We need a fusible plug-in unit for indoor busway: the box that taps three-phase power from the duct for one machine, through a switch and three fuses. Our busway customers buy these elsewhere. Rating is 600 V, 60 A, 60 Hz, three wires plus earth, to UL 857, good for 65 kA with class R fuses. It must refuse lesser fuses. Plan on 2,000 a year at about $130 to build. We have a sheet-metal and machine shop with welding and painting, plus the usual moulders, foundries, press shops, platers and spring makers nearby.

The duct is fixed. Its housing is 181 mm wide at the front face, widening to 187 mm over the first 8 mm, with mounting rails 50 mm behind the front face and screws at 212 x 257 mm. Three 38 mm openings sit 61 mm apart. The middle one is 22 mm below the upper screws, the others 6.5 mm lower. The bars run lengthwise, 6.35 mm thick, edge-on, 15 mm behind the face. Stay within 260 mm wide, 400 mm high including handle swing, and 225 mm out from the face. One fitter carries it up a ladder, so 8 kg at most without fuses. He may lean on it with 300 N to plug it in. Cables are 10 to 2 AWG, in 1/2 or 1 in conduit from either side.

People switch it from the floor with a hook stick: 120 N at most, and it must survive a 250 N pull. Making and breaking mustn't depend on how fast they pull. It must take a 7 mm padlock shackle when off. It can't be opened when on, or switched on while open, and it mustn't reach OFF with welded contacts. Whoever changes a fuse must not be able to touch live metal with a finger, though the bus stays live. Shops are dusty and reach 40 °C; keep out a 1 mm wire.

**Design reasoning**

**What the duct and the fuses fix**

The duct sets the back of the box and the fuses set most of the rest. A 60 A, 600 V class R fuse is 139.7 mm long with 27 mm ferrules. For UL 857 I work to 12.7 mm through air from live metal to the case and 25.4 mm between phases. Over surfaces I want 25.4 mm to earthed metal, and 50.8 mm between phases at the fuse clips and terminals.

A pole pitch of 49.5 mm leaves room for a wall between the clips, so three poles take about 149 mm. Switch and fuses side by side would need 297 mm, over the 260 allowed. The switch in front of the fuses fails too. The fuses reach 92 mm from the duct face, the switch needs 115 mm from its base to the cover, and the handle parts add 34, which makes 241 against 225. So everything goes end to end: switch at the top, fuses below, then lugs and wiring room. The plugs sit directly behind the switch and take no extra height.

**A box that the duct closes**

The case has no back. Its two side walls step out round the duct, 188 mm apart inside, and end in flanges on the mounting rails. The end walls have 13 mm lips that stop on the duct face. A sideways 250 N pull on the handle acts 224 mm in front of the flanges. That is 56 N m, or about 264 N on each flange over the 212 mm screw spacing. Pulled straight out, the ring is 287 mm above the lower screws and 36 mm off centre, so the nearest screw takes about 250 x 287/257 x 142/212 = 187 N.

The case is 1.5 mm DC01. Its developed area is about 0.29 m², so 2 mm sheet would add 1.1 kg and use up most of the mass margin. At 2,000 a year and this cost aim I laser-cut, bend and spot-weld it, with no press tools for large panels. Powder coat follows, with the earth points masked.

Two rails inside carry the insulating bases, which go in from the open duct side. Plugging in therefore presses the line base onto the rails and does not pull on its screws.

**Live side and load side of one moulding**

The line base is compression-moulded BMC, a thermoset that holds its shape beside hot joints and arcs. Its 8 mm deck separates the two sides. Plug straps lie behind it, and load contacts and upper fuse clips in front. Walls 50 mm high part the poles. With 300 N at mid-span over the 162 mm between screw rows, the moment is 12.2 N m. On 60 mm of net deck width that gives 19 MPa, ignoring the ribs. Current joints through the deck are clamped on steel sleeves as long as the deck is thick, so the moulding doesn't carry the clamp load. The load base follows the same scheme.

Each plug is a pair of phosphor bronze leaves in a slotted PBT tube, 35.3 mm across at its mouth for the 38 mm opening. The tightest fixed copper is the line contact's neck, 8 x 2.5 mm, at 3.0 A/mm². The outer straps neck to 25 mm², at 2.4.

The clip at the load end has a steel fork with a 23.5 mm slot. It enters the groove of a class R ferrule and holds a plain 27 mm ferrule off the clip.

**A switch that ignores the hand**

Blades driven straight from the handle would be cheapest, but a slow pull would then draw a slow arc. I put a spring over dead centre between the hand and the contacts. The crank swings 60°. The hand compresses the spring for the first half and the spring throws the crank through the rest. The handle has 15° of play each way on the shaft, 30° in all, so the crank can finish its throw while the hand stands still.

The spring has 3 mm wire, 18 mm mean diameter and 7 coils: about 20 N/mm. It gives 230 N at the ends and 355 N at dead centre. The peak shaft torque is 5.2 N m, and at the ring, 72 mm out, that is 72 N before friction. A tie plate carries the spring force from its post back to the shaft's bush, so the thin cover doesn't have to.

Each pole has two fixed blades, bridged by a pair of spring-loaded copper plates in a moulded chamber. Three chambers hang on a steel bail that swings 18°. This breaks the current twice a pole, with gaps of about 7 and 14 mm. Each blade tip has its own arc slot. One moulded half serves all six places.

**Interlocks from the same pieces**

Out of OFF, a lobe of the crank lies behind a keeper in the case and holds the cover shut. When the cover opens, it frees a latch that hooks the bail, so the contacts can't be closed unless someone presses the latch aside. The crank's opening jaw takes hold of the bail before dead centre. Welded contacts therefore stop the handle short of OFF. Handle and stop plate have facing tabs with 8 mm holes for the padlock.

The line contacts stay live during a fuse change. A fibre shield, a stepped wall and the chambers themselves cover them.

**Making and buying**

Bridges, clips, contacts and terminals run at 6,000 to 12,000 a year, so they earn press dies. Straps and mechanism plates are laser-cut. The shaft, bush and post are turned. Fibre sheets are cut with steel-rule dies. Screws, standard nuts, sleeves, washers and plain rivets are bought.

Assembly starts with the welded and coated case. Plugs and chambers are built next, then the line base, which is screwed in from behind, and the load base after it. The bail with its chambers, the latch and their spring go in from the front. The cover is built on the bench with its caged main spring and is pinned on last. The chambers are centred on their blades before their screws are tightened.

**Check against the brief**

- Width: met, 229 of 260 mm. Height with handle swing: met, 352 of 400 mm. Projection: met, 199 of 225 mm, at the padlock tabs.
- Mass: estimated at 6.6 kg; to be weighed.
- Duct fit: met on nominal size; the sides clear the housing by 0.5 mm each, less the coating. A folding tolerance that keeps them clear has yet to be set.
- Plug-in push of 300 N: low stress in the base, 19 MPa where BMC takes about 80 in bending. The force that pushes the six leaves onto the bars isn't worked out yet and must stay under 300 N; to be tested.
- Cables and conduit: met, with 8.5 mm bores in all four lugs, earth included, for the 7.4 mm of 2 AWG, and both knockout sizes in each side.
- Hook-stick force: 72 N plus friction against 120; to be tested. The 250 N pull: to be tested.
- Speed independent of the hand: missed with dry contacts; with greased ones, to be tested. Dry, the switch can stall with the blades just touching the bridges, where they can arc and start a fire. Before release a main spring must be worked out that finishes the throw both ways with dry contacts. The ring has only 48 N left for that and friction together: a spring 1.67 times as strong would take all 120 N before any friction. The model doesn't have this spring yet.
- Padlock: met, 8 mm holes for a 7 mm shackle.
- No switching on while open: missed. With the cover open, someone who presses the latch aside can still close the contacts. Before release the latch must be set back behind a guard that keeps fingers off it, and the cover must get a tongue that presses it through a slot. The freed latch now comes 9 mm out past the edge of the case, so it must go back by more than that. The guard's shape has to be worked out: it must shut off the latch from the front, from beside the chambers and from the fuse space, and still let the crossbar swing. The model has no guard or tongue yet.
- Cover held shut when on, and welded contacts: provided for; to be tested. A forced handle may move further against welded contacts; how far at 250 N, and whether it springs back, must be calculated.
- Fuse rejection: met by the 23.5 mm slot.
- Finger safety and the 1 mm wire: to be tested. The widest knockout piercing is 1.1 mm, or 0.98 after two 0.06 mm coats.
- 40 °C: I estimate 30 W lost. Over 0.22 m² at 8 W/m²K the case runs about 17 K warm, so I leave out vents; to be tested.
- UL 857 and 65 kA: to be tested. Surface distance across one open pole is only about 24 mm, and there are no arc splitters. Before release the distance must be compared with UL's figure and, if short, lengthened by a higher rib between the blades; if the breaking tests fail, the chambers need splitters. Fault arcs beyond the fuses are left to them; those between phases ahead of them, only the busway's own protection can clear.
- Cost of $130: not costed; parts and labour must be priced before release. Laser-cut panels, the single chamber moulding, one outer strap turned over for the other side, and bought fasteners serve it.
- The crossbar flexes at each stop and can touch the cover and a rivet head. This stays open: the crossbar must be stiffened, with the bail kept light, or get more room to both; endurance is to be tested.

design.py (build123d, millimetres) builds the pieces and their assembly, and ends with product, the parts list, where each made piece names the folder of its shop programs. Part 1 of 2:

FILE: design.py
"""Fusible busway plug-in unit, 60 A, 600 V, three poles. The duct face is y = 0; the switch is drawn OFF."""
from math import acos, atan2, cos, degrees, hypot, radians, tan

from build123d import *


# Case
T, PLATE = 1.5, 3  # case sheet, mechanism plate
SPAN, LENGTH, LIP = 229, 305, 13
DEPTH = 165  # duct face to cover
WALL_X = 90.5  # inside of the side walls
TOP = LIP + LENGTH
STEP, FLANGE_Y = 3.5, -50
SLOT_X, SLOT_Z, SLOT = 106, (32, 289), (13.5, 7.5)  # the duct maker's own pattern
KNOCKOUT, KNOCKOUT_RINGS = (62, 52), ((34.9, 1.8), (22.2, 1.2))  # for 1 in and 1/2 in conduit: diameter, width of the ties
SLIT, PIERCE = 0.15, 1.1  # once coated, they bar a 1 mm probe
TAB, TAB_Y, RELIEF = 14, 4, 0.8  # weld tabs of the end walls
RAIL_Y, RAIL_W, RAIL_LEG, RAIL_Z = 50, 14.5, 32, (129, 302)
RAIL_NOTCH = (225, 20, 9)  # z, length and depth: the bail spring's loop swings through it
FIX_X, LOAD_FIX_Z, LINE_FIX_Z = 81, 138.5, (237, 288)
SPARE_HOLES = ((201, 4.2), (191, 6))
BARRIER_T, BARRIER_Y, BARRIER_RIVET = 1, 7, (79, 85)
EARTH = (118, 78)  # y, z of the earth lug, clear of a torque driver on the load lugs
EARTH_STOPS = [(EARTH[0] + 10.7, EARTH[1] + z) for z in (-6, 6)]  # two rivet heads keep it from turning

# Cover and hinges
RIM, CURL = 17, 285
HINGE_X, HINGE_W, KNUCKLE_W, HINGE_T, HINGE_PIN, HINGE_BORE = 66, 40, 18, 2, 4, 4.2
HINGE_Y, HINGE_Z = DEPTH + T + HINGE_PIN / 2 + 0.3, LIP - HINGE_T - HINGE_BORE / 2
HINGE_RIVET_Y = 154
BRACKET, BRACKET_W, BRACKET_HOLE, BRACKET_D, BRACKET_X = (20, 17), 22, 13.5, 7, 27
CATCH_Z, RETAINER_T = TOP - T - BRACKET_HOLE, 0.5

# Bases, tubes and conductors
PITCH = 49.5
POLES = (-PITCH, 0, PITCH)
BASE_W, BASE_H, DECK, FENCE, DRAFT = 179, 29, 8, 50, 1
DECK_Y = RAIL_Y - DECK
LINE_Z, LOAD_Z, LOAD_ROW = 267, 136.5, 19  # origins of the bases; half the distance between the rows of holes
TUBE_X, TUBE_DROP = 61, 6.5
TUBES = ((-TUBE_X, -TUBE_DROP), (0, 0), (TUBE_X, -TUBE_DROP))
TUBE_D, TUBE_L, TUBE_WALL, TUBE_DRAFT, TUBE_SLOT = 33.8, 86, 2.2, 0.5, (9, 42)
TUBE_HOLE, SOCKET_H = 12, 20
BAR_T, BAR_W, STRAP_T = 2.5, 20, 2
STRAP_Y = DECK_Y - BAR_T  # the back of the straps
PAD_Z, PAD_PITCH = 295, 9.5  # the two screws of each line contact
LEAF_T, LEAF_W = 1.6, 17.5  # plug contact, for the edge of a 1/4 in bus bar
PLUG_NUT = (10, 4)  # flat bar
FUSE_D, GROOVE_D = 27, 22.7  # UL 248-12 class R, 600 V 60 A: 139.7 long, one ferrule grooved 3.8 to 6.4 from its end
CLIP_T, CLIP_W, CLIP_OFFSET, FUSE_H = 1.2, 14, 2, 26
CLIP_Y, LINE_CLIP_Z = RAIL_Y + BAR_T, 237.5
LUG_W, LUG_H, LUG_WIRE, LUG_WIRE_H, LUG_Z = 14, 35, 8.5, 19.5, 94  # takes 10 to 2 AWG
LUG_SET, LUG_FIX = (8, 6.8, 15, 17), (5, 4.2, 10.5, 12)  # thread, drill and their depths
LUG_PIP, LUG_PIP_D = 4.5, 2.5  # two pips keep each load lug from turning
SHIELD_Z, SHIELD_T = 304, 1.5

# Switch
SWITCH_Z, BLADE_W, BLADE_PITCH, BLADE_TIP = 272, 10, 23, 89
MOUTH_Y, CHAMBER_H, CHAMBER_T, CHAMBER_ROOF, CHAMBER_RIVET = 57, 51.5, 7.5, 37, (23, 6)
COLUMN_W, COLUMN_T, COLUMN_GAP, COLUMN_SCREW, NUT_SEAT = 14, 16, 7, 12.5, 47.5
BRIDGE_T, BRIDGE_H, PIP, PIP_D, SPRING_FLOOR = 1.5, 28, 0.9, 3.5, 12
PIVOT_Y, PIVOT_Z, SWING = 70, 195, 18
BAIL_FOOT = (42, 49)  # from and to, below the pivots: at OFF the tails lie flat on the rails
ARM_X, ARM_W, CROSSBAR, TOOTH = 85.6, 18, (67, 93), (22, 7)
FINGER_X, FINGER_Z, FINGER_W, FINGER_PLAY = 30, 55, 18, 0.4
SHOULDER_D, SHOULDER_L, SPIGOT_D = 8, 5.2, 6
RIVET_HEAD, PEENED_H = (13, 2), 1.5
LATCH_PIVOT, BAIL_EYE, LATCH_EYE, EYE_D = (58, 66), (3.5, 31), (4, -32), 5

# Handle and over-centre mechanism
LEAN, RING_R, RING_D, HANDLE_W = 30, 72, 29, 45
FREE_PLAY, PICK_UP = 15, 27  # the crank's lost motion to each side of the handle; its turn from ON until it pulls the bail
HUB_Z, SHAFT_D, JOURNAL_D, SHAFT_FLATS, SHAFT_TAP = 257, 14, 13.92, 8, 12
BUSH_D, BUSH_CORE, BUSH_FLANGE, BUSH_FLATS, BUSH_THREAD = 20, 17.6, 27, 24, (10, 19)
TAIL_W, TAIL_L, EAR, EAR_H = 25, 65, (28, 58), 16
HASP_H, HASP_GAP, PADLOCK_D, PADLOCK_H = 26, 2.5, 8, 17
CRANK_Y, HANDLE_Y = 141, DEPTH + T + 2 * PLATE + 0.2
CRANK_R, POST_R, DEAD_CENTRE, STOP_R, STOP_W = 32, 88, -35, 32, 22
POST_D, POST_L, POST_SPIGOT, POST_COLLAR = 6, 26, 8, (14, 1.5)
GUIDE_Y, GUIDE_W, GUIDE_PIN, GUIDE_PIN_D, SEAT_T = CRANK_Y + PLATE + 3.4, 14.4, 11, 4, 2.5

# Springs: wire, outside diameter, active coils, free length
MAIN_SPRING, BRIDGE_SPRING, BAIL_SPRING = (3, 21, 7, 53), (0.8, 6, 5, 13.2), (1, 9, 26, 41)

# Standard parts by thread size
PAN = {3.5: (6.6, 2.9), 4: (8, 3.1), 5: (9.5, 3.7)}
NUT = {4: (7, 3.2), 5: (8, 4.7), 20: (30, 10)}
WELD_NUT = {4: (7, 3.5), 5: (9, 4.2)}  # DIN 928
SLEEVE = {4: (4.3, 6), 5: (5.3, 8)}  # steel spacers: the current joints are clamped through them, not through the moulding
CONICAL = {4: (4.3, 9, 1), 5: (5.3, 11, 1.2)}  # DIN 6796, drawn flat
WASHER = {d: sizes[2] for d, sizes in CONICAL.items()}

ON_FLOOR = (Align.CENTER, Align.CENTER, Align.MIN)
HANGING = (Align.CENTER, Align.CENTER, Align.MAX)


def polar(r, angle):
    return Vector(r, 0).rotate(Axis.Z, angle)


def to_duct(x, y, z, turn=0):
    """A place whose z points at the duct."""
    return Pos(x, y, z) * Rot(90, 0, 0) * Rot(0, 0, turn)


def to_cover(x, y, z, turn=0):
    """A place whose z points at the cover."""
    return to_duct(x, y, z, turn) * Rot(0, 180, 0)


def bent(points, t, r=None):
    """Section of sheet along a centre line; r lists the inside radii if they aren't t."""
    with BuildSketch() as section:
        with BuildLine():
            FilletPolyline(*points, radius=[each + t / 2 for each in r] if r else 1.5 * t)
        trace(line_width=t)
    return section.sketch


def both_sides(half):
    """The points of a right half, followed by their mirror images."""
    return [*half, *[(-x, y) for x, y in reversed(half)]]


def outline(points, r=0):
    """A polygon with rounded corners."""
    with BuildSketch() as shape:
        Polygon(*points, align=None)
        if r:
            fillet(shape.vertices(), r)
    return shape.sketch


def sunk(plan, z, depth, angle=DRAFT):
    """A plan extruded down from z, narrowing by the draft."""
    with BuildPart() as prism:
        extrude(plan.sketch, depth, taper=angle)
    return prism.part.mirror(Plane.XY.offset(z / 2))


def curl(r, t, start, sweep):
    """An arc of a ring about the origin: a hinge knuckle, a knockout's slit."""
    with BuildSketch() as section:
        with BuildLine():
            CenterArc((0, 0), r + t / 2, start, sweep)
        trace(line_width=t)
    return section.sketch


POST = polar(POST_R, DEAD_CENTRE)
CRANK_PIN = polar(CRANK_R, DEAD_CENTRE + LEAN)
GUIDE_L = (POST - CRANK_PIN).length
GUIDE_SHOULDER = GUIDE_PIN + GUIDE_PIN_D / 2 + SEAT_T
MAIN_FITTED = GUIDE_L - POST_D / 2 - SEAT_T - GUIDE_SHOULDER
BRIDGE_FITTED = SPRING_FLOOR - PIP - BRIDGE_T
BAIL = Pos(0, PIVOT_Y, PIVOT_Z) * Rot(-SWING, 0, 0)
LATCH = (BAIL * Pos(-ARM_X, *LATCH_PIVOT)).position
EYES = (BAIL * Pos(-ARM_X, *BAIL_EYE)).position, LATCH + (0, *LATCH_EYE)
PULL = (EYES[1] - EYES[0]).normalized()
BAIL_HOOK, LATCH_HOOK = EYES[0] + 1.15 * PULL, EYES[1] - 1.15 * PULL
BAIL_FITTED = (LATCH_HOOK - BAIL_HOOK).length
SHAFT_L = HANDLE_Y + PLATE + 0.2 - CRANK_Y
BUSH_L = DEPTH + T - CRANK_Y - 0.2


def make_side(hand):
    """Side wall (1 right, -1 left): it steps out round the duct and ends in the mounting flange."""
    flange = FLANGE_Y + T / 2
    path = [(T / 2, DEPTH), (T / 2, 2), (STEP + T / 2, -7), (STEP + T / 2, flange), (SPAN / 2 - WALL_X, flange)]
    with BuildPart() as side:
        extrude(bent(path, T), LENGTH, dir=(0, 0, 1))
        with BuildSketch(Plane.XZ):
            with Locations(*[(SLOT_X - WALL_X, z - LIP) for z in SLOT_Z]):
                SlotOverall(*SLOT, rotation=90)
        extrude(amount=-FLANGE_Y, mode=Mode.SUBTRACT)
        with BuildSketch(Plane.YZ.shift_origin((0, 0, -LIP))):
            with Locations((PIVOT_Y, PIVOT_Z)):
                Circle(SPIGOT_D / 2 + 0.05)
            if hand > 0:  # the earth lug's screw and stops
                with Locations(EARTH):
                    Circle(5.5 / 2)
                with Locations(*EARTH_STOPS):
                    Circle(4.2 / 2)
            else:
                with Locations((LATCH.Y, LATCH.Z)):
                    Circle(SPIGOT_D / 2 + 0.05)
            for d, tie in KNOCKOUT_RINGS:  # cut right through but for three ties each
                with Locations(KNOCKOUT), PolarLocations(0, 3):
                    add(curl(d / 2 - SLIT, SLIT, 0, 120 - degrees((2 * tie + PIERCE) / d)))
                    with Locations(((d - SLIT) / 2, 0)):
                        Circle(PIERCE / 2)
        extrude(amount=T, mode=Mode.SUBTRACT)
    return side.part if hand > 0 else side.part.mirror(Plane.YZ)


def make_end_wall(rivet, hole):
    """End wall with its lip turned out and its weld tabs turned in."""
    with BuildPart() as wall:
        with BuildSketch(Plane.XZ.offset(-DEPTH)):
            add(bent(both_sides([(WALL_X - T / 2, TAB), (WALL_X - T / 2, T / 2)]), T))
        extrude(amount=DEPTH - TAB_Y)
        with BuildSketch(Plane.YZ):
            add(bent([(T / 2, -LIP), (T / 2, T / 2), (TAB_Y, T / 2)], T))
        extrude(amount=WALL_X - 0.3, both=True)
        with Locations(*both_sides([(WALL_X, TAB_Y - RELIEF / 2)])):  # reliefs too narrow for a 1 mm probe
            Box(4 * T, RELIEF, 2 * T, mode=Mode.SUBTRACT)
        with Locations(*both_sides([rivet])):
            Hole(hole / 2)
    return wall.part


def make_top_wall():
    return make_end_wall(BARRIER_RIVET, 4.2)


def make_bottom_wall():
    return make_end_wall((HINGE_X, HINGE_RIVET_Y), 5.2)


def make_rail(hand):
    low, high = RAIL_Z
    with BuildPart() as rail:
        extrude(bent([(-RAIL_W, T / 2), (-T / 2, T / 2), (-T / 2, RAIL_LEG)], T), high - low, dir=(0, 0, 1))
        for z, d in (*SPARE_HOLES, *[(z, 5) for z in (LOAD_FIX_Z, *LINE_FIX_Z)]):
            with Locations(to_duct(FIX_X - WALL_X, 0, z - low)):
                Hole(d / 2)
        with Locations(Plane.YZ * Pos(PIVOT_Y - RAIL_Y, PIVOT_Z - low)):
            Hole(SPIGOT_D / 2 + 0.05)
        if hand < 0:
            z, length, depth = RAIL_NOTCH
            with BuildSketch(Plane.YZ), Locations((RAIL_LEG, z - low)):
                RectangleRounded(2 * depth, length, 2)
            extrude(amount=-T, mode=Mode.SUBTRACT)
    return rail.part if hand > 0 else rail.part.mirror(Plane.YZ)


def make_bracket():
    """Angle welded into the case: seat of the cover screw's nut, interlock keeper."""
    with BuildPart() as bracket:
        with BuildSketch(Plane.YZ):
            add(bent([(-BRACKET[0], PLATE / 2), (-PLATE / 2, PLATE / 2), (-PLATE / 2, BRACKET[1])], PLATE))
        extrude(amount=BRACKET_W / 2, both=True)
        with Locations((0, -BRACKET_HOLE)):
            Hole(BRACKET_D / 2)
    return bracket.part


def make_cover():
    edge, rim, foot = WALL_X + T, T - RIM, LIP + 0.6
    with BuildPart() as cover:
        with BuildSketch(Plane.XY.offset(foot)):
            add(bent(both_sides([(edge + 1.5 * T, rim), (edge + 1.5 * T, T / 2)]), T))
        extrude(amount=TOP - foot)
        with BuildSketch(Plane.YZ):
            add(bent([(T / 2, foot), (T / 2, TOP + 1.5 * T), (rim, TOP + 1.5 * T)], T))
        extrude(amount=edge, both=True)
        for x in (-HINGE_X, HINGE_X):  # knuckles
            with Locations((x, T / 2, foot)):
                Box(KNUCKLE_W - 0.8, T, foot - HINGE_Z, align=HANGING)
            with BuildSketch(Plane.YZ.offset(x)):
                with Locations((HINGE_Y - DEPTH, HINGE_Z)):
                    add(curl(HINGE_Y - DEPTH - T, T, 180, CURL))
            extrude(amount=KNUCKLE_W / 2 - 0.4, both=True)
        for x, z, d in ((0, HUB_Z, BUSH_D + 0.3), (POST.X, HUB_Z + POST.Y, POST_SPIGOT + 0.2), (BRACKET_X, CATCH_Z, 7)):
            with Locations(to_duct(x, 0, z)):
                Hole(d / 2)
    return cover.part


def make_hinge_leaf():
    """About its pin."""
    with BuildPart() as leaf:
        with BuildSketch(Plane.YZ):
            add(curl(HINGE_BORE / 2, HINGE_T, 90, -CURL))
            with Locations((0, HINGE_BORE / 2)):
                Rectangle(28, HINGE_T, align=(Align.MAX, Align.MIN))
        extrude(amount=HINGE_W / 2, both=True)
        Box(KNUCKLE_W, 9, 9, mode=Mode.SUBTRACT)
        with Locations((0, HINGE_RIVET_Y - HINGE_Y)):
            Hole(5.2 / 2)
    return leaf.part


def make_barrier():
    """Fibre liner under the top wall, folded down over the straps."""
    t, half, drop = BARRIER_T, 87, 23
    with BuildPart() as barrier:
        with BuildSketch(Plane.YZ):
            add(bent([(BARRIER_Y, -drop), (BARRIER_Y, -t / 2), (100, -t / 2)], t, [2]))
        extrude(amount=half, both=True)
        with BuildSketch(Plane.XZ):
            with Locations((0, -41), *both_sides([(TUBE_X - 1, -45)])):  # scallops
                Circle(26)
            with Locations(*both_sides([(half, -drop)])):
                RectangleRounded(19, 21, 4)
        extrude(amount=-2 * BARRIER_Y, mode=Mode.SUBTRACT)
        with Locations(*both_sides([BARRIER_RIVET])):
            Hole(4.2 / 2)
    return barrier.part


def make_line_base():
    """The face on the rails is z = 0: ribs and tube sockets above it, the cells of the switch below."""
    half, clip, pad, switch = BASE_W / 2, LINE_CLIP_Z - LINE_Z, PAD_Z - LINE_Z, SWITCH_Z - LINE_Z
    bore, boss, posts = TUBE_D / 2 + 0.2, (-30.5, -16.5), both_sides([(PITCH / 2, SHIELD_Z - LINE_Z)])
    fixings, outer, tip = both_sides([(FIX_X, z - LINE_Z) for z in LINE_FIX_Z]), 144.5, -54.5
    with BuildPart() as base:
        with BuildSketch():
            add(outline(both_sides([(12, -40.5), (12, -43), (28, -43), (28, -40.5), (half, -40.5), (half, 35), (75, 35), (75, 44.5)])))
        extrude(amount=BASE_H, taper=DRAFT)
        with BuildSketch(mode=Mode.PRIVATE) as bays:
            add(outline(both_sides([(half - 2.5, -36), (half - 2.5, 31), (71, 31), (71, 40.5)]), 2))
            add(bent([(33.5, 42), (33.5, 2), (40, -12), (40, -38)], 3), mode=Mode.SUBTRACT)
            add(bent([(-33.5, 42), (-33.5, -12), (-37.5, -17), (-37.5, -38)], 3), mode=Mode.SUBTRACT)
            with Locations(boss):
                Circle(9.5, mode=Mode.SUBTRACT)
                Rectangle(15, 12, align=(Align.CENTER, Align.MAX), mode=Mode.SUBTRACT)
                Circle(7)
        add(sunk(bays, BASE_H, BASE_H - DECK), mode=Mode.SUBTRACT)
        with BuildSketch(Plane.XY.offset(DECK)):  # sockets that take a side blow on the tubes, open for the straps
            with Locations(*TUBES):
                Circle(22.5)
                Circle(TUBE_D / 2 - 0.5, mode=Mode.SUBTRACT)
            with Locations(*[(x, y - 20) for x, y in TUBES]):
                Rectangle(46, 20, mode=Mode.SUBTRACT)
            with Locations((0, 16), *both_sides([(TUBE_X - 2, 10), (TUBE_X - 10, 10)])):
                Rectangle(28, 18, mode=Mode.SUBTRACT)
        extrude(amount=SOCKET_H, taper=DRAFT)
        with Locations(*[(x, y, DECK) for x, y in TUBES]):
            Cone(bore, bore + SOCKET_H * tan(radians(TUBE_DRAFT)), SOCKET_H, align=ON_FLOOR, mode=Mode.SUBTRACT)
            Cylinder(TUBE_HOLE / 2, 3, align=HANGING, mode=Mode.SUBTRACT)  # room for the plug screw's head
        with BuildSketch(Plane.XY.offset(DECK)):  # collars and fins, for 25.4 of creepage to the earthed screws and rails
            with Locations(*fixings):
                Circle(8)
                Circle(5.25, mode=Mode.SUBTRACT)
        with BuildSketch():
            with Locations((0, -44)), GridLocations(outer, 0, 2, 1):
                Rectangle(4.5, 12)
        extrude(amount=8, taper=DRAFT)
        with BuildSketch(mode=Mode.PRIVATE) as walls:  # round the poles
            with Locations((0, 44)):
                Rectangle(outer, 4.5, align=(Align.CENTER, Align.MAX))
                with Locations(*both_sides([(PITCH / 2, 0), (outer / 2, 0)])):
                    Rectangle(4.5, 94, align=(Align.CENTER, Align.MAX))
            with Locations(*posts):
                Rectangle(11, 11)
            with GridLocations(PITCH, 0, 2, 1):
                Rectangle(4.5, -tip, align=(Align.CENTER, Align.MAX))
        add(sunk(walls, 0, FENCE))
        for x in (-PITCH / 2, PITCH / 2):  # fins under their ends, for 50.8 of creepage between the fuse clips
            for z, width, length in ((0, 4.5, -40 - tip), (27, 3.6, 2)):
                with BuildSketch(Plane.XY.offset(z)), Locations((x, -40)):
                    Rectangle(width, length, align=(Align.CENTER, Align.MAX))
            loft(ruled=True)
        for y, length, height, sides in ((clip - 1, 17, 7, (-1, 1)), (clip + 10, 9, 33, (1,))):
            with BuildSketch(mode=Mode.PRIVATE) as guides:  # for the clips, and an end stop for each fuse
                with Locations(*[(x + side * (BAR_W + 3.9) / 2, y) for x in POLES for side in sides]):
                    Rectangle(3.5, length)
            add(sunk(guides, 0, height))
        for gap, height in ((0, 4), (2 * CHAMBER_T + 3, 26), (2 * COLUMN_T + 2, FENCE)):
            with BuildSketch(mode=Mode.PRIVATE) as guard:  # stepped round the chambers, it keeps fingers from the line side
                with Locations((0, switch)):
                    Rectangle(outer, 4.5)
                    if gap:
                        with GridLocations(PITCH, 0, 3, 1):
                            Rectangle(gap, 5, mode=Mode.SUBTRACT)
            add(sunk(guard, 0, height))
        with BuildSketch(mode=Mode.PRIVATE) as holes:
            with Locations(*[(x, clip) for x in POLES]):
                Circle(SLEEVE[5][1] / 2 + 0.15)
            with Locations(*[(x, pad) for x in POLES]), GridLocations(PAD_PITCH, 0, 2, 1):
                Circle(SLEEVE[4][1] / 2 + 0.15)
            with Locations(*fixings):
                Circle(4.9 / 2)
            with Locations(*[(x - 1.2, switch + BLADE_PITCH / 2) for x in POLES]):
                Rectangle(5.8, BLADE_W + 0.8)
        add(sunk(holes, DECK, DECK, DRAFT / 2), mode=Mode.SUBTRACT)
        with Locations(*[(x, y, -FENCE) for x, y in posts]):
            Cylinder(2.8 / 2, 10, align=ON_FLOOR, mode=Mode.SUBTRACT)
    return base.part


def rail_reliefs():
    """The load base stands off the rails but for a pad at each screw, for 25.4 of creepage from the terminals."""
    with BuildPart() as reliefs:
        with BuildSketch():
            with Locations(*both_sides([(FIX_X, 18.5)])):
                Rectangle(20, 20)
        extrude(amount=2.5, taper=DRAFT)
    return reliefs.part


def make_load_base():
    """The face on the rails is z = 0: ribs and bosses above it, barriers and guides below."""
    half, boss, reach, pads = BASE_W / 2, (31.5, -6), 48, both_sides([(PITCH / 2, 9), (PITCH / 2, -22.5)])
    studs, fixings = GridLocations(PITCH, 2 * LOAD_ROW, 3, 2).locations, both_sides([(FIX_X, LOAD_FIX_Z - LOAD_Z)])
    with BuildPart() as base:
        with BuildSketch():
            add(outline(both_sides([(62.5, -31), (62.5, -37), (69.5, -37), (69.5, -17), (71.5, -17), (71.5, -8.5),
                                    (half, -8.5), (half, 24), (62.5, 24), (62.5, 26.5), (58, 26.5), (58, 28.5)])))
            with Locations(*both_sides([(PITCH / 2, 28.5), (PITCH / 2, -36.5)])):
                Rectangle(2.5, 20, mode=Mode.SUBTRACT)
        extrude(amount=BASE_H, taper=DRAFT)
        with BuildSketch(mode=Mode.PRIVATE) as pockets:
            for x0, x1, y0, y1 in ((-59, -27, -1.5, 24), (-22.5, 22.5, -1.5, 24), (27, 59, 1.5, 24),
                                   (-62, -27, -27, -5.5), (-22.5, 22.5, -27, -5.5), (27, 62, -27, -3)):
                with Locations((x0, y0)):
                    RectangleRounded(x1 - x0, y1 - y0, 1.5, align=Align.MIN)
            with GridLocations(PITCH, 46, 2, 2):  # the ribs thicken round their grooves
                Rectangle(7.5, 12, mode=Mode.SUBTRACT)
            with Locations(*pads):
                Circle(3, mode=Mode.SUBTRACT)
            with GridLocations(PITCH, 2 * LOAD_ROW + 10, 3, 2):
                SlotCenterToCenter(10, 17, rotation=90, mode=Mode.SUBTRACT)
            with Locations(*both_sides([(PITCH + 6, LOAD_ROW)])):
                Rectangle(10, 12, mode=Mode.SUBTRACT)
            with Locations(boss):
                Circle(10.25, mode=Mode.SUBTRACT)
                Circle(7)
            with Locations(*fixings):  # keyholes
                Circle(5.25)
                with Locations((0, 5.5)):
                    RectangleRounded(5.5, 25.5, 1)
            with Locations(*both_sides([(70.5, 13.5)])):
                RectangleRounded(7.5, 13.5, 1)
            with Locations(*both_sides([(67, 0)])):
                Circle(2.25)
            with Locations(*studs):  # the live screw heads lie deep
                Circle(5.3)
        add(sunk(pockets, BASE_H, BASE_H - DECK), mode=Mode.SUBTRACT)
        with Locations(*[(x, y, BASE_H) for x, y in pads]):  # ejector pads
            Cone(2.5, 2.4, 0.4, align=ON_FLOOR)
        add(rail_reliefs(), mode=Mode.SUBTRACT)
        with BuildSketch(mode=Mode.PRIVATE) as holes:
            with Locations(*studs):
                Circle(SLEEVE[5][1] / 2 + 0.15)
            with Locations(*fixings):
                Circle(4.9 / 2)
        add(sunk(holes, DECK, DECK, DRAFT / 2), mode=Mode.SUBTRACT)
        with BuildSketch(mode=Mode.PRIVATE) as walls:  # between the poles
            with GridLocations(PITCH, 0, 2, 1):
                Rectangle(4.5, 2 * reach)
        add(sunk(walls, 0, FENCE))
        for x in (-PITCH / 2, PITCH / 2):  # fins under their ends, for 50.8 of creepage
            for root, edge, tip, height in ((-26, -30.5, -reach, 25), (18, 28, reach, 20)):
                for z, width, end in ((0, 4.5, tip), (height, 3.6, edge)):
                    with BuildSketch(Plane.XY.offset(z)):
                        with Locations((x, (root + end) / 2)):
                            Rectangle(width, abs(end - root))
                loft(ruled=True)
        with BuildSketch(mode=Mode.PRIVATE) as guides:  # for terminals and clips
            with Locations(*[(x, -3) for x in POLES]), GridLocations(BAR_W + 3.9, 0, 2, 1):
                Rectangle(3.5, 53)
        add(sunk(guides, 0, 9))
    return base.part


def make_tube():
    """Shroud of a plug contact. The strap enters by the notch and clamps the floor to the base."""
    slot_w, slot_l = TUBE_SLOT
    with BuildPart() as tube:
        flare = TUBE_L * tan(radians(TUBE_DRAFT))
        r, bore = TUBE_D / 2, TUBE_D / 2 - TUBE_WALL
        with BuildSketch(Plane.XZ):
            Polygon((TUBE_HOLE / 2, 0), (r, 0), (r + flare, TUBE_L), (bore + flare, TUBE_L), (bore, BAR_T), (TUBE_HOLE / 2, BAR_T), align=None)
        revolve(axis=Axis.Z)
        with BuildSketch(Plane.XY.offset(BAR_T)):  # ribs that keep the leaves in line with the slots
            with GridLocations(BAR_W + 5.2, 8, 2, 2):
                Rectangle(4.8, 1.8)
        extrude(amount=28, taper=TUBE_DRAFT)
        with BuildSketch(Plane.XZ) as slot:  # slots for the bus bar, with a lead-in
            add(outline(both_sides([(slot_w / 2 - 0.4, TUBE_L - slot_l), (slot_w / 2, TUBE_L - 4), (slot_w / 2 + 6, TUBE_L)])))
            fillet(slot.vertices().group_by(Axis.Y)[0], 3)
        extrude(amount=TUBE_D, both=True, mode=Mode.SUBTRACT)
        with Locations((0, 15)):
            Box(BAR_W + 0.6, 10, BAR_T + STRAP_T + 0.2, align=ON_FLOOR, mode=Mode.SUBTRACT)
    return tube.part


def make_plug_contact():
    side = (BAR_W - LEAF_T) / 2
    with BuildPart() as contact:
        with BuildSketch(Plane.XZ):
            add(bent(both_sides([(5.3, 76), (0.6, 70), (side, 28), (side, LEAF_T / 2)]), LEAF_T, [2 * LEAF_T] * 6))
        extrude(amount=LEAF_W / 2, both=True)
        Hole(5.5 / 2, LEAF_T)
    return contact.part


def make_plug_nut():
    """M5 nut plate, too long to turn between the leaves."""
    with BuildPart() as nut:
        Box(PLUG_NUT[0], LEAF_W, PLUG_NUT[1], align=ON_FLOOR)
        Hole(5 / 2)
    return nut.part


def make_strap(points, pad):
    """About the plug contact's screw."""
    with BuildPart() as strap:
        extrude(outline(points, 1.5), STRAP_T, dir=(0, 0, 1))
        Hole(5.5 / 2)
        with Locations(pad), GridLocations(PAD_PITCH, 0, 2, 1):
            Hole(4.5 / 2)
    return strap.part


def make_middle_strap():
    pad = PAD_Z - LINE_Z
    return make_strap(both_sides([(BAR_W / 2, -LEAF_W / 2), (BAR_W / 2, pad + 7)]), (0, pad))


def make_outer_strap():
    w, x, y = BAR_W / 2, PITCH - TUBE_X, PAD_Z - LINE_Z + TUBE_DROP
    return make_strap([(-w, -LEAF_W / 2), (w, -LEAF_W / 2), (w, 10), (2, 20), (2, y + 7), (x - 11, y + 7),
                       (x - 11, y - 4), (-17.5, y - 9), (-17.5, 11), (-w, 16.5)], (x, y))


def make_fixed_contact(foot, holes, d, height):
    """A foot with a blade bent up from it, about the blade's root."""
    with BuildPart() as contact:
        extrude(outline(foot), BAR_T, dir=(0, 0, 1))
        with BuildSketch(Plane.XZ):
            add(bent([(6, BAR_T / 2), (0, BAR_T / 2), (0, height)], BAR_T))
        extrude(amount=BLADE_W / 2, both=True)
        fillet(contact.edges().filter_by(Axis.X).group_by(Axis.Z)[-1], 2)
        with Locations(*holes):
            Hole(d / 2)
    return contact.part


def make_line_contact():
    y, w = PAD_Z - SWITCH_Z - BLADE_PITCH / 2, BLADE_W / 2
    foot = [(5, -w), (7, -w), (13, 1), (13, y + 6), (-10, y + 6), (-10, w + 2.2), (5, w + 2.2)]
    return make_fixed_contact(foot, both_sides([(PAD_PITCH / 2, y)]), 4.3, BLADE_TIP - STRAP_Y)


def make_load_contact():
    y, w = LINE_CLIP_Z - SWITCH_Z + BLADE_PITCH / 2, BLADE_W / 2
    foot = [(-BAR_W / 2, y - 9), (BAR_W / 2, y - 9), (BAR_W / 2, -14.2), (13.2, -14.2), (13.2, w), (5, w), (5, -w - 2.2), (1.2, -w - 6), (-BAR_W / 2, -w - 6)]
    return make_fixed_contact(foot, [(0, y)], 5.5, BLADE_TIP - RAIL_Y)


def make_fuse_clip():
    """Drawn free, 1.6 narrower than the ferrule, 24 at its throat; about its screw."""
    t, wrap = CLIP_T, 14
    side = (BAR_W - t) / 2
    belly = Vector((FUSE_D + t) / 2 / cos(radians(wrap)) - 0.8, FUSE_H)
    knee = (side, FUSE_H - (belly.X - side) / tan(radians(wrap)))
    throat = belly + polar(6, 90 + wrap)
    tip = throat + polar(6, 60)
    half = [(tip.X, tip.Y), (throat.X, throat.Y), (belly.X, belly.Y), knee, (side, t / 2)]
    radii = [2 * t, FUSE_D / 2, 2 * t, 2 * t]
    with BuildPart() as clip:
        with BuildSketch(Plane.XZ.offset(CLIP_OFFSET)):
            add(bent(both_sides(half), t, radii + radii[::-1]))
        extrude(amount=CLIP_W / 2, both=True)
        Hole(5.5 / 2)
    return clip.part


def make_rejector():
    """Fork on each load clip. It enters the groove of a class R fuse, and holds a plain class H or K ferrule off the clip."""
    back, axis, w = -CLIP_OFFSET - CLIP_W / 2 - T, FUSE_H - CLIP_T, GROOVE_D / 2 + 4.5
    with BuildPart() as fork:
        with BuildSketch(Plane.YZ):
            add(bent([(5.5, T / 2), (back, T / 2), (back, 8)], T))
        extrude(amount=6, both=True)
        with BuildSketch(Plane.XZ.offset(-back)):
            add(outline(both_sides([(6, 4), (w + 4, 10), (w, axis + 11)])))  # tapered prongs, which a hand can't wedge apart
            with Locations((0, axis + 10)):
                SlotCenterToCenter(20, GROOVE_D + 0.8, rotation=90, mode=Mode.SUBTRACT)
            fillet(vertices().group_by(Axis.Y)[-1], 1.5)
        extrude(amount=T / 2, both=True)
        Hole(5.5 / 2)
    return fork.part


def make_terminal():
    low, high = LUG_Z - LOAD_Z - LUG_W / 2, LOAD_ROW + 6.5
    with BuildPart() as terminal:
        extrude(outline(both_sides([(BAR_W / 2, low), (BAR_W / 2, 4), (6, 10), (6, high)]), 3), BAR_T, dir=(0, 0, 1))
        with Locations((0, LOAD_ROW), (0, -LOAD_ROW), (0, LUG_Z - LOAD_Z)):
            Hole(5.5 / 2)
        for z, mode in ((BAR_T, Mode.ADD), (0, Mode.SUBTRACT)):
            with Locations((0, LUG_Z - LOAD_Z + LUG_PIP, z)), GridLocations(2 * LUG_PIP, 0, 2, 1):
                Cylinder(LUG_PIP_D / 2, PIP, align=ON_FLOOR, mode=mode)
    return terminal.part


def make_lug():
    """Box lug: M8 set screw from above, blind M5 fixing from below, and a whole floor under the wire."""
    with BuildPart() as lug:
        Box(LUG_W, LUG_W, LUG_H, align=ON_FLOOR)
        with Locations(to_duct(0, 0, LUG_WIRE_H)):
            Hole(LUG_WIRE / 2)
        for mouth, (d, drill, tapped, drilled) in ((Pos(), LUG_FIX), (Pos(0, LUG_H) * Rot(0, 0, 180), LUG_SET)):
            with BuildSketch(Plane.XZ), Locations(mouth):
                Polygon((0, 0), (d / 2, 0), (d / 2, tapped), (drill / 2, tapped), (drill / 2, drilled), (0, drilled + 0.3 * drill), align=None)
            revolve(axis=Axis.Z, mode=Mode.SUBTRACT)
        with Locations(*both_sides([(LUG_PIP, LUG_PIP)])):
            Cylinder(LUG_PIP_D / 2 + 0.25, 1.5, align=ON_FLOOR, mode=Mode.SUBTRACT)
    return lug.part


def make_shield():
    """Roof over the line contacts, which stay live; the chambers swing through its notches."""
    edge = SWITCH_Z - SHIELD_Z - 2
    with BuildPart() as shield:
        with BuildSketch() as plan:
            add(outline(both_sides([(74, edge), (74, 7)])))
            with Locations(*[(x, edge) for x in POLES]):
                Rectangle(2 * CHAMBER_T + 6, 57, mode=Mode.SUBTRACT)
                Rectangle(2 * COLUMN_T + 3, 23, mode=Mode.SUBTRACT)
            fillet(plan.vertices(), 2)
        extrude(amount=SHIELD_T)
        with GridLocations(PITCH, 0, 2, 1):
            Hole(4 / 2)
    return shield.part


def chamber_shell():
    """The outside of a chamber half: ears for the rivets, and a column that holds the spring and takes the crossbar's nut."""
    with BuildPart() as shell:
        with BuildSketch():
            add(outline(both_sides([(22, 0), (27, 2.5), (27, 9.5), (22, 11), (22, 28), (19.5, CHAMBER_ROOF)])))
        extrude(amount=CHAMBER_T, taper=DRAFT / 2)
        with BuildSketch():
            add(outline(both_sides([(COLUMN_W / 2, BRIDGE_H - 6), (COLUMN_W / 2, CHAMBER_H + COLUMN_SCREW * tan(radians(DRAFT / 2)))])))
        extrude(amount=COLUMN_T, taper=DRAFT / 2)
        for y, size, reach in ((NUT_SEAT - 1.78, (8.4, 3.6), NUT[4][0] / 2 + 0.15), (NUT_SEAT, (4.5, 10), 4.5 / 2)):
            with BuildSketch(mode=Mode.PRIVATE) as slot:
                with Locations((0, y)):
                    Rectangle(*size)
            add(sunk(slot, COLUMN_T, COLUMN_T - COLUMN_SCREW + reach, DRAFT / 2), mode=Mode.SUBTRACT)
    return shell.part


def make_chamber_half():
    """The joint face is z = 0 and the mouth y = 0. Two alike halves close round a pair of bridges.
    Each blade's tip stays in its own arc slot, which vents at the chamber's end, away from the other."""
    depth, top = BAR_T / 2 + 0.6, BLADE_TIP - MOUTH_Y + 2.5
    with BuildPart() as half:
        add(chamber_shell())
        with BuildSketch():
            add(outline([(3, -1), (19, -1), (19, 12), (24, 12), (24, 18), (19, 18), (19, 26), (17.5, top), (3, top)]))
        slot = extrude(amount=depth, taper=DRAFT / 2, mode=Mode.SUBTRACT)
        with BuildSketch(Plane.YZ.offset(2.5)):
            Polygon((0, 0), (2, 0), (2, depth), (0, depth + 1.5), align=None)
        lead_in = extrude(amount=17, mode=Mode.SUBTRACT)
        mirror([slot, lead_in], about=Plane.YZ, mode=Mode.SUBTRACT)
        for y, size, deep in ((BRIDGE_H - 2.3, (BLADE_PITCH + BLADE_W + 0.8, 14.2), 4.8),  # bridge
                              (CHAMBER_ROOF + 10.5, (COLUMN_W + 2, 20), COLUMN_GAP)):  # the seam ends here, 26 of creepage from bridge to crossbar
            with BuildSketch():
                with Locations((0, y)):
                    Rectangle(*size)
            extrude(amount=deep, taper=DRAFT / 2, mode=Mode.SUBTRACT)
        with BuildSketch():
            with Locations((0, BRIDGE_H)):
                Circle(BRIDGE_SPRING[1] / 2 + 0.4)
            with Locations(*both_sides([CHAMBER_RIVET])):
                Circle(3.3 / 2)
        extrude(amount=SPRING_FLOOR, taper=DRAFT / 2, mode=Mode.SUBTRACT)
    return half.part


def make_bridge():
    """Contact plate with a lead-in lip of 14 degrees. The pips of a pair rest on each other while the switch is open."""
    t = BRIDGE_T
    with BuildPart() as bridge:
        with BuildSketch(Plane.YZ):
            add(bent([(4.5, t / 2), (-4, t / 2), Vector(-4, t / 2) + polar(5, 166)], t))
        extrude(amount=(BLADE_PITCH + BLADE_W) / 2, both=True)
        Cylinder(PIP_D / 2, PIP, align=HANGING)
        with Locations((0, 0, t)):
            Cylinder(PIP_D / 2, PIP, align=HANGING, mode=Mode.SUBTRACT)
    return bridge.part


def make_bail():
    """About its pivots, as it lies at ON. Heels and tails stop on the rails; the crank drives the finger; the latch takes a tooth."""
    w, ledge, reach = ARM_W / 2, PIVOT_Y - RAIL_Y - T, SWITCH_Z - PIVOT_Z
    bar, (low, high), (tooth, deep) = MOUTH_Y + CHAMBER_H - PIVOT_Y + PLATE / 2, CROSSBAR, TOOTH
    foot, r = [Vector(-ledge, -z).rotate(Axis.Z, SWING) for z in BAIL_FOOT], 1.5 * PLATE
    with BuildPart() as bail:
        extrude(bent(both_sides([(ARM_X, -ledge), (ARM_X, bar)]), PLATE, [r, r]), high, both=True)
        with BuildSketch(Plane.YZ):
            add(outline([(-w, -w), *foot, (w, foot[1].Y), (w, low), (tooth, low), (tooth, low - deep), (tooth + 3, low - deep), (tooth + 9, low),
                         (bar + PLATE, low), (bar + PLATE, high), (0, high), (-ledge, reach + 10), (-ledge, reach), (-w, low)]))
            fillet(vertices().sort_by_distance((w, low))[0], 2)
            Circle(SHOULDER_D / 2 + 0.15, mode=Mode.SUBTRACT)
            with Locations(BAIL_EYE):
                Circle(EYE_D / 2, mode=Mode.SUBTRACT)
        extrude(amount=WALL_X, both=True, mode=Mode.INTERSECT)
        root, edge = 9 - FINGER_X, FINGER_Z - FINGER_W / 2
        with BuildSketch(Plane.XZ.offset(-bar)):
            Polygon((root, edge), (root + 14, edge), (root + 44, low), (root, low), align=None)
        extrude(amount=PLATE / 2, both=True)
        with BuildSketch(Plane.XY.offset(FINGER_Z)):
            add(bent([(root, bar), (-FINGER_X, bar), (-FINGER_X, 78)], PLATE, [r]))
        extrude(amount=FINGER_W / 2, both=True)
        fillet(bail.edges().filter_by(Axis.X).group_by(Axis.Y)[-1], 2.5)
        with Locations(to_cover(root + 2, bar, low - 3.5)):
            Hole(8 / 2)  # a wide relief at the finger's root, where the crossbar flexes at each stop
        with Locations(*[to_cover(x, bar, reach) for x in POLES]), GridLocations(2 * COLUMN_SCREW, 0, 2, 1):
            Hole(5 / 2)  # the chambers centre on their blades before the screws are tightened
    return bail.part


def make_latch():
    """About its pivot. The shut cover presses the nose and holds the hook clear; once it opens, the hook bars the bail's tooth."""
    hook, tip = TOOTH[0] - LATCH_PIVOT[0] - 1, CROSSBAR[0] - LATCH_PIVOT[1]
    root, nose, (x, y) = tip - TOOTH[1] - 1, DEPTH - LATCH.Y - 6, LATCH_EYE
    with BuildPart() as latch:
        with BuildSketch():
            add(outline([(hook, root), (hook, tip), (hook - 4, tip), (hook - 9, root), (hook - 4, root - 8), (-14, root - 8), (x - 5.5, y + 6),
                         (x - 5.5, y - 6), (x + 5.5, y - 6), (x + 5.5, 0), (nose + 4, 30), (nose - 4, 34), (-9, 5), (-20, root)], 1))
            with Locations((nose, 32)):
                Circle(6)
        extrude(amount=PLATE / 2, both=True)
        Hole(SHOULDER_D / 2 + 0.15)
        with Locations(LATCH_EYE):
            Hole(EYE_D / 2)
    return latch.part


def flats(play=0.0):
    """The double-D section of the shaft's ends."""
    with BuildSketch() as section:
        Circle(JOURNAL_D / 2 + play)
        Rectangle(SHAFT_FLATS + 2 * play, 2 * SHAFT_D, mode=Mode.INTERSECT)
    return section.sketch


def make_crank():
    """As it lies at ON: interlock lobe, opening jaw, closing jaw, spring arm, and a notch whose flanks meet the tie plate's tab.
    The opening jaw takes the finger before dead centre, so that welded contacts keep the handle from OFF."""
    over = PIVOT_Z + FINGER_Z + FINGER_W / 2 - HUB_Z
    under = over - FINGER_W - FINGER_PLAY

    def turned(angle, *points):
        return [Vector(p).rotate(Axis.Z, angle) for p in points]

    with BuildPart() as crank:
        with BuildSketch() as plan:
            with BuildLine():
                edge = Polyline(*turned(-PICK_UP, (-55, over + 4.5), (-FINGER_X - 2, over), (-20, over)), (-20, under), (-54, under), (-54, under - 9),
                                *turned(DEAD_CENTRE - LEAN, (CRANK_R - 10, -21), (CRANK_R + 3, -7.5), (CRANK_R + 7.5, -3), (CRANK_R + 7.5, 3), (CRANK_R + 3, 7.5)),
                                *turned(DEAD_CENTRE - 2 * LEAN, (STOP_W / 2 + 4, STOP_R + 4), (STOP_W / 2, STOP_R + 4), (STOP_W / 2, 24)),
                                polar(26, DEAD_CENTRE + 90 - LEAN), *turned(DEAD_CENTRE, (-STOP_W / 2, 24), (-STOP_W / 2, STOP_R + 4)), polar(55, 78))
                ThreePointArc(edge @ 1, polar(55, 115), edge @ 0)
            make_face()
            fillet(plan.vertices(), 2)
            add(flats(0.05), rotation=-LEAN, mode=Mode.SUBTRACT)
        extrude(amount=PLATE)
        with Locations(polar(CRANK_R, DEAD_CENTRE - LEAN)):
            Hole(SPIGOT_D / 2 + 0.05)
    return crank.part


def hasp(start, reach, width, rise=0.0):
    """A tongue that ends in an upright padlock tab. The hole points at the shaft, across the handle's way."""
    with BuildPart() as tab:
        with BuildSketch(Plane.YZ):
            add(bent([(-start, PLATE / 2), (PLATE / 2 - reach, PLATE / 2), (PLATE / 2 - reach, rise + HASP_H)], PLATE))
        extrude(amount=width / 2, both=True)
        fillet(tab.edges().filter_by(Axis.Y).group_by(Axis.Z)[-1], 5)
        with Locations(to_duct(0, -reach, rise + PADLOCK_H)):
            Hole(PADLOCK_D / 2)
    return tab.part


def make_handle():
    """Hook-stick ring at one end; the tail meets the stops and takes a padlock.
    The bow-tie hole drives the shaft only to dead centre; from there the spring throws it on, ahead of the hand."""
    w, neck = HANDLE_W / 2, TAIL_W / 2
    with BuildPart() as handle:
        with BuildSketch() as plan:
            with BuildLine():
                edge = Polyline(*both_sides([(w, RING_R + 12), (w, 0), (neck, -25), (neck, -EAR[1])]))
                ThreePointArc(edge @ 0, (0, RING_R + w), edge @ 1)
            make_face()
            fillet(plan.vertices().filter_by_position(Axis.Y, -30, 2 * RING_R), 6)
            for side in (-1, 1):
                add(flats(0.1), rotation=side * (FREE_PLAY - 1), mode=Mode.SUBTRACT)
        extrude(amount=PLATE)
        with Locations((0, RING_R)):
            Hole(RING_D / 2)
        add(hasp(EAR[1], TAIL_L, TAIL_W))
    return handle.part


def make_stop_plate():
    """Its ears stop the handle; its tab faces the handle's at OFF."""
    ear = (TAIL_W + PLATE) / 2
    edge = ear - 5
    corners = [Vector(edge, y).rotate(Axis.Z, LEAN) for y in (0, -EAR[1])]
    with BuildPart() as plate:
        with BuildSketch(Plane.XZ.rotated((0, 0, LEAN)).offset(EAR[0])):
            add(bent([(edge, PLATE / 2), (ear, PLATE / 2), (ear, EAR_H)], PLATE))
        extrude(amount=EAR[1] - EAR[0])
        fillet(plate.edges().group_by(Axis.Z)[-1].group_by(SortBy.LENGTH)[0], 3)
        mirror(about=Plane.YZ)
        with BuildSketch():
            add(outline(both_sides([(p.X, p.Y) for p in corners])))
            Circle(18)
        extrude(amount=PLATE)
        Hole(BUSH_D / 2 + 0.15)
        add(hasp(EAR[0], TAIL_L + HASP_GAP + PLATE, 2 * edge, HANDLE_Y - DEPTH - T), rotation=(0, 0, -LEAN))
    return plate.part


def make_tie_plate():
    """Carries the main spring's force from the post back to the bush; its tab stops the crank both ways."""
    with BuildPart() as plate:
        with BuildSketch():
            add(outline([(-20, -20), (POST_R + 12, -12), (POST_R + 12, 12), (-20, 20)], 8))
        extrude(amount=PLATE)
        with BuildSketch(Plane.YZ):
            add(bent([(0, PLATE / 2), (STOP_R, PLATE / 2), (STOP_R, DEPTH - CRANK_Y + 1)], PLATE))
        extrude(amount=STOP_W / 2, both=True)
        Hole(BUSH_D / 2 + 0.15)
        with Locations((POST_R, 0)):
            Hole(POST_SPIGOT / 2 + 0.05)
    return plate.part


def make_spring_guide():
    """Its barbs and a cross pin cage the main spring between two washers, 1 longer than the post holds it."""
    w, barb, near, far = GUIDE_W / 2, GUIDE_L - POST_D / 2 + 1, POST_R - CRANK_R - 1, GUIDE_L + 1
    with BuildPart() as guide:
        with BuildSketch():
            add(outline(both_sides([(w, 0), (w, barb), (w + 3, barb), (w + 3, barb + 3), (4, barb + 10)])), rotation=-90)
            Circle(w)
            with Locations(((near + far) / 2, 0)):
                SlotCenterToCenter(far - near, POST_D + 0.3, mode=Mode.SUBTRACT)
        extrude(amount=PLATE / 2, both=True)
        Hole(SHOULDER_D / 2 + 0.15)
        with Locations((GUIDE_PIN, 0)):
            Hole(GUIDE_PIN_D / 2)
    return guide.part


def make_shaft():
    with BuildPart() as shaft:
        extrude(flats(), SHAFT_L)
        with Locations((0, 0, PLATE)):
            Cylinder(JOURNAL_D / 2, HANDLE_Y - CRANK_Y - PLATE, align=ON_FLOOR)
        with Locations((0, 0, SHAFT_L)):  # M5
            CounterBoreHole(4.2 / 2, 5 / 2, SHAFT_TAP, SHAFT_TAP + 3)
    return shaft.part


def make_bush():
    """Flange with spanner flats, a seat for the three plates, thread relief, M20 x 1.5 and a plain nose."""
    bore, r, core, (near, far) = SHAFT_D / 2, BUSH_D / 2, BUSH_CORE / 2, BUSH_THREAD
    with BuildPart() as bush:
        with BuildSketch(Plane.XZ):
            Polygon((bore, -PLATE), (BUSH_FLANGE / 2, -PLATE), (BUSH_FLANGE / 2, 0), (r, 0), (r, near - 3), (core, near - 3), (core, near),
                    (r, near), (r, far), (core, far + r - core), (core, BUSH_L), (bore, BUSH_L), align=None)
        revolve(axis=Axis.Z)
        Box(BUSH_FLATS, 2 * BUSH_FLANGE, 2 * BUSH_L, mode=Mode.INTERSECT)
    return bush.part


def make_peened(steps, d, grip, blank):
    """Steps (diameter, length) above z = 0, and a spigot below it: peened over, or as long as its metal gives."""
    with BuildPart() as pin:
        z = 0
        for across, length in steps:
            with Locations((0, 0, z)):
                Cylinder(across / 2, length, align=ON_FLOOR)
            z += length
        Cylinder(d / 2, grip + (PEENED_H * 1.5 ** 2 if blank else 0), align=HANGING)
        if not blank:
            with Locations((0, 0, -grip)):
                Cylinder(1.5 * d / 2, PEENED_H, align=HANGING)
    return pin.part


def make_shoulder_rivet(blank=False):
    return make_peened([(SHOULDER_D, SHOULDER_L), RIVET_HEAD], SPIGOT_D, PLATE, blank)


def make_spring_post(blank=False):
    return make_peened([POST_COLLAR, (POST_D, POST_L - POST_COLLAR[1])], POST_SPIGOT, PLATE + T, blank)


def make_ring(bore, outside, height):
    """Washer, sleeve, spring pin, or the room of a coil spring."""
    with BuildPart() as ring:
        Cylinder(outside / 2, height, align=ON_FLOOR)
        Hole(bore / 2)
    return ring.part


def make_spring(sizes, fitted):
    return make_ring(sizes[1] - 2 * sizes[0], sizes[1], fitted)


def make_bail_spring():
    """Tension spring with a loop at each end; its fitted length is taken over the loops."""
    wire, outer = BAIL_SPRING[:2]
    loop = outer - wire / 2
    with BuildPart() as spring:
        with Locations((0, 0, loop)):
            add(make_spring(BAIL_SPRING, BAIL_FITTED - 2 * loop))
        with Locations((0, 0, loop), (0, 0, BAIL_FITTED - loop)):
            Box(wire, outer - wire, wire / 2)
        with Locations((0, 0, outer / 2), (0, 0, BAIL_FITTED - outer / 2)):
            Torus((outer - wire) / 2, wire / 2, rotation=(90, 0, 0))
    return spring.part


def make_screw(d, length):
    across, high = PAN[d]
    with BuildPart() as screw:
        Cylinder(across / 2, high, align=ON_FLOOR)
        fillet(screw.edges().sort_by(Axis.Z)[-1], high * 0.55)
        Cylinder(d / 2, length, align=HANGING)
        with Locations((0, 0, high)), PolarLocations(0, 2, angular_range=180):
            Box(d, d / 5, high, mode=Mode.SUBTRACT)
    return screw.part


def make_set_screw():
    with BuildPart() as screw:
        Cylinder(8 / 2, 12, align=HANGING)
        Cylinder(5.5 / 2, 16, align=HANGING)  # the dog point reaches to 1 above the lug's floor
        with BuildSketch():
            RegularPolygon(4 / 2, 6, major_radius=False)
        extrude(amount=-3, mode=Mode.SUBTRACT)
    return screw.part


def make_nut(d):
    with BuildPart() as nut:
        with BuildSketch():
            RegularPolygon(NUT[d][0] / 2, 6, major_radius=False)
        extrude(amount=NUT[d][1])
        Hole(d / 2)
    return nut.part


def make_weld_nut(d):
    across, high = WELD_NUT[d]
    with BuildPart() as nut:
        Box(across, across, high, align=ON_FLOOR)
        Hole(d / 2)
    return nut.part


def make_rivet(d, grip):
    with BuildPart() as rivet:
        with BuildSketch(Plane.XZ):
            with BuildLine():
                dome = SagittaArc((-0.875 * d, 0), (0.875 * d, 0), 0.6 * d)
                Line(dome @ 0, dome @ 1)
            make_face()
            split(bisect_by=Plane.YZ)
        revolve(axis=Axis.Z)
        mirror(about=Plane.XY.offset(-grip / 2))
        Cylinder(d / 2, grip, align=HANGING)
    return rivet.part


if __name__ == "__main__":
    SIDES = (-1, 1)
    guide_angle = degrees(atan2((POST - CRANK_PIN).Y, (POST - CRANK_PIN).X))
    guide_at = to_duct(CRANK_PIN.X, GUIDE_Y, HUB_Z + CRANK_PIN.Y, guide_angle)
    along_guide = guide_at * Rot(0, 90, 0)
    plugs = [to_duct(x, STRAP_Y, LINE_Z + z) for x, z in TUBES]
    pads = [(x + side * PAD_PITCH / 2, PAD_Z) for x in POLES for side in SIDES]
    fixings = [(side * FIX_X, z) for side in SIDES for z in (LOAD_FIX_Z, *LINE_FIX_Z)]
    studs = [(x, z) for z in (LINE_CLIP_Z, LOAD_Z - LOAD_ROW, LOAD_Z + LOAD_ROW) for x in POLES]
    lugs = [*[to_cover(x, CLIP_Y, LUG_Z) for x in POLES], Pos(WALL_X, *EARTH) * Rot(0, -90, 0) * Rot(0, 0, 90)]
    seats = [place * Rot(180, 0, 0) * Pos(0, 0, t) for place, t in zip(plugs + lugs, [0] * 3 + [BAR_T] * 3 + [T])]
    chambers = [BAIL * Pos(x, MOUTH_Y - PIVOT_Y, SWITCH_Z - PIVOT_Z) for x in POLES]
    stud_seats = [to_cover(x, CLIP_Y + (CLIP_T, CLIP_T + T, 0)[n // 3], z) for n, (x, z) in enumerate(studs)]
    pad_seats = [to_duct(x, STRAP_Y - STRAP_T, z) for x, z in pads]
    columns = [place * Pos(side * COLUMN_SCREW, 0) for place in chambers for side in SIDES]
    bar_seats = [place * to_cover(0, CHAMBER_H + PLATE, 0) for place in columns]
    catch, hub = to_cover(BRACKET_X, DEPTH + T, CATCH_Z), to_cover(0, CRANK_Y + SHAFT_L, HUB_Z)
    halves = [place * Rot(0, side * 90, 0) for place in chambers for side in SIDES]
    bridges = [place * Pos(0, BRIDGE_H, PIP) for place in halves]
    pivots = [*[Pos(side * (WALL_X - T), PIVOT_Y, PIVOT_Z) * Rot(0, -side * 90, 0) for side in SIDES],
              to_cover(CRANK_PIN.X, CRANK_Y + PLATE, HUB_Z + CRANK_PIN.Y), Pos(T - WALL_X, LATCH.Y, LATCH.Z) * Rot(0, 90, 0)]

    def copies(piece, places):
        return [place * piece for place in places]

    def on_washers(d, places):
        return [place * Pos(0, 0, WASHER[d]) for place in places]

    assembly = Compound(children=[
        Pos(-WALL_X, 0, LIP) * make_side(-1),  # Left side-1
        Pos(WALL_X, 0, LIP) * make_side(1),  # Right side-1
        Pos(0, 0, LIP) * make_bottom_wall(),  # Bottom wall-1
        Pos(0, 0, TOP) * Rot(0, 180, 0) * make_top_wall(),  # Top wall-1
        Pos(-WALL_X, RAIL_Y, RAIL_Z[0]) * make_rail(-1),  # Left rail-1
        Pos(WALL_X, RAIL_Y, RAIL_Z[0]) * make_rail(1),  # Right rail-1
        *copies(make_bracket(), [to_duct(BRACKET_X, DEPTH - RETAINER_T, TOP - T), to_cover(-BRACKET_X, CRANK_Y + PLATE + 1.5, TOP - T)]),  # Bracket
        to_duct(BRACKET_X, DEPTH - RETAINER_T - PLATE, CATCH_Z) * make_weld_nut(5),  # Cover nut-1
        *copies(make_hinge_leaf(), [Pos(side * HINGE_X, HINGE_Y, HINGE_Z) for side in SIDES]),  # Hinge leaf
        *copies(make_rivet(5, T + HINGE_T), [Pos(side * HINGE_X, HINGE_RIVET_Y, LIP + T) for side in SIDES]),  # Hinge rivet
        *copies(make_rivet(HINGE_PIN, HINGE_W), [Pos(side * HINGE_X + HINGE_W / 2, HINGE_Y, HINGE_Z) * Rot(0, 90, 0) for side in SIDES]),  # Hinge pin
        Pos(0, 0, TOP - T) * make_barrier(),  # Barrier-1
        *copies(make_rivet(4, T + BARRIER_T), [Pos(x, y, TOP) for x, y in both_sides([BARRIER_RIVET])]),  # Barrier rivet
        to_duct(0, RAIL_Y, LINE_Z) * make_line_base(),  # Line base-1
        to_duct(0, RAIL_Y, LOAD_Z) * make_load_base(),  # Load base-1
        *copies(make_screw(4, 14), [to_duct(x, DECK_Y - WASHER[4], z) for x, z in fixings]),  # Base screw
        *copies(make_weld_nut(4), [to_cover(x, RAIL_Y + T, z) for x, z in fixings]),  # Rail nut
        *copies(make_tube(), [place * Pos(0, 0, -BAR_T) for place in plugs]),  # Tube
        plugs[1] * make_middle_strap(),  # Middle strap-1
        *copies(make_outer_strap(), [plugs[0] * Pos(0, 0, STRAP_T) * Rot(0, 180, 0), plugs[2]]),  # Outer strap
        *copies(make_plug_contact(), [place * Pos(0, 0, STRAP_T) for place in plugs]),  # Plug contact
        *copies(make_plug_nut(), [place * Pos(0, 0, STRAP_T + LEAF_T) for place in plugs]),  # Plug nut
        *copies(make_ring(*CONICAL[5]), [*seats, *stud_seats, catch, hub * Pos(0, 0, 2)]),  # Spring washer M5
        *copies(make_screw(5, 10), on_washers(5, seats[:3])),  # Plug screw
        *copies(make_screw(5, 12), on_washers(5, seats[3:])),  # Joint screw
        *copies(make_line_contact(), [to_cover(x, STRAP_Y, SWITCH_Z + BLADE_PITCH / 2) for x in POLES]),  # Line contact
        *copies(make_load_contact(), [to_cover(x, RAIL_Y, SWITCH_Z - BLADE_PITCH / 2) for x in POLES]),  # Load contact
        *copies(make_ring(*SLEEVE[4], DECK), [to_duct(x, RAIL_Y, z) for x, z in pads]),  # Strap sleeve
        *copies(make_screw(4, 20), [to_cover(x, RAIL_Y, z) for x, z in pads]),  # Strap screw
        *copies(make_nut(4), [place * Rot(0, 0, 90) for place in on_washers(4, pad_seats)]),  # Strap nut
        *copies(make_ring(*CONICAL[4]), pad_seats + bar_seats + [to_duct(x, DECK_Y, z) for x, z in fixings]),  # Spring washer M4
        *copies(make_fuse_clip(), [to_cover(x, CLIP_Y, z) for x, z in studs[:6]]),  # Fuse clip
        *copies(make_rejector(), [to_cover(x, CLIP_Y + CLIP_T, z) for x, z in studs[3:6]]),  # Rejector
        *copies(make_ring(*SLEEVE[5], DECK), [to_duct(x, RAIL_Y, z) for x, z in studs]),  # Clip sleeve
        *copies(make_screw(5, 20), [to_duct(x, DECK_Y, z) for x, z in studs[:3]]),  # Clip screw
        *copies(make_screw(5, 20), [to_duct(x, DECK_Y, z) for x, z in studs[3:]]),  # Terminal screw
        *copies(make_nut(5), on_washers(5, stud_seats)),  # Nut M5
        *copies(make_terminal(), [to_cover(x, RAIL_Y, LOAD_Z) for x in POLES]),  # Terminal
        *copies(make_lug(), lugs),  # Lug
        *copies(make_set_screw(), [place * Pos(0, 0, LUG_H + 1) for place in lugs]),  # Lug screw
        *copies(make_rivet(4, T), [Pos(WALL_X + T, y, z) * Rot(0, 90, 0) for y, z in EARTH_STOPS]),  # Lug stop
        to_cover(0, RAIL_Y + FENCE, SHIELD_Z) * make_shield(),  # Line shield-1
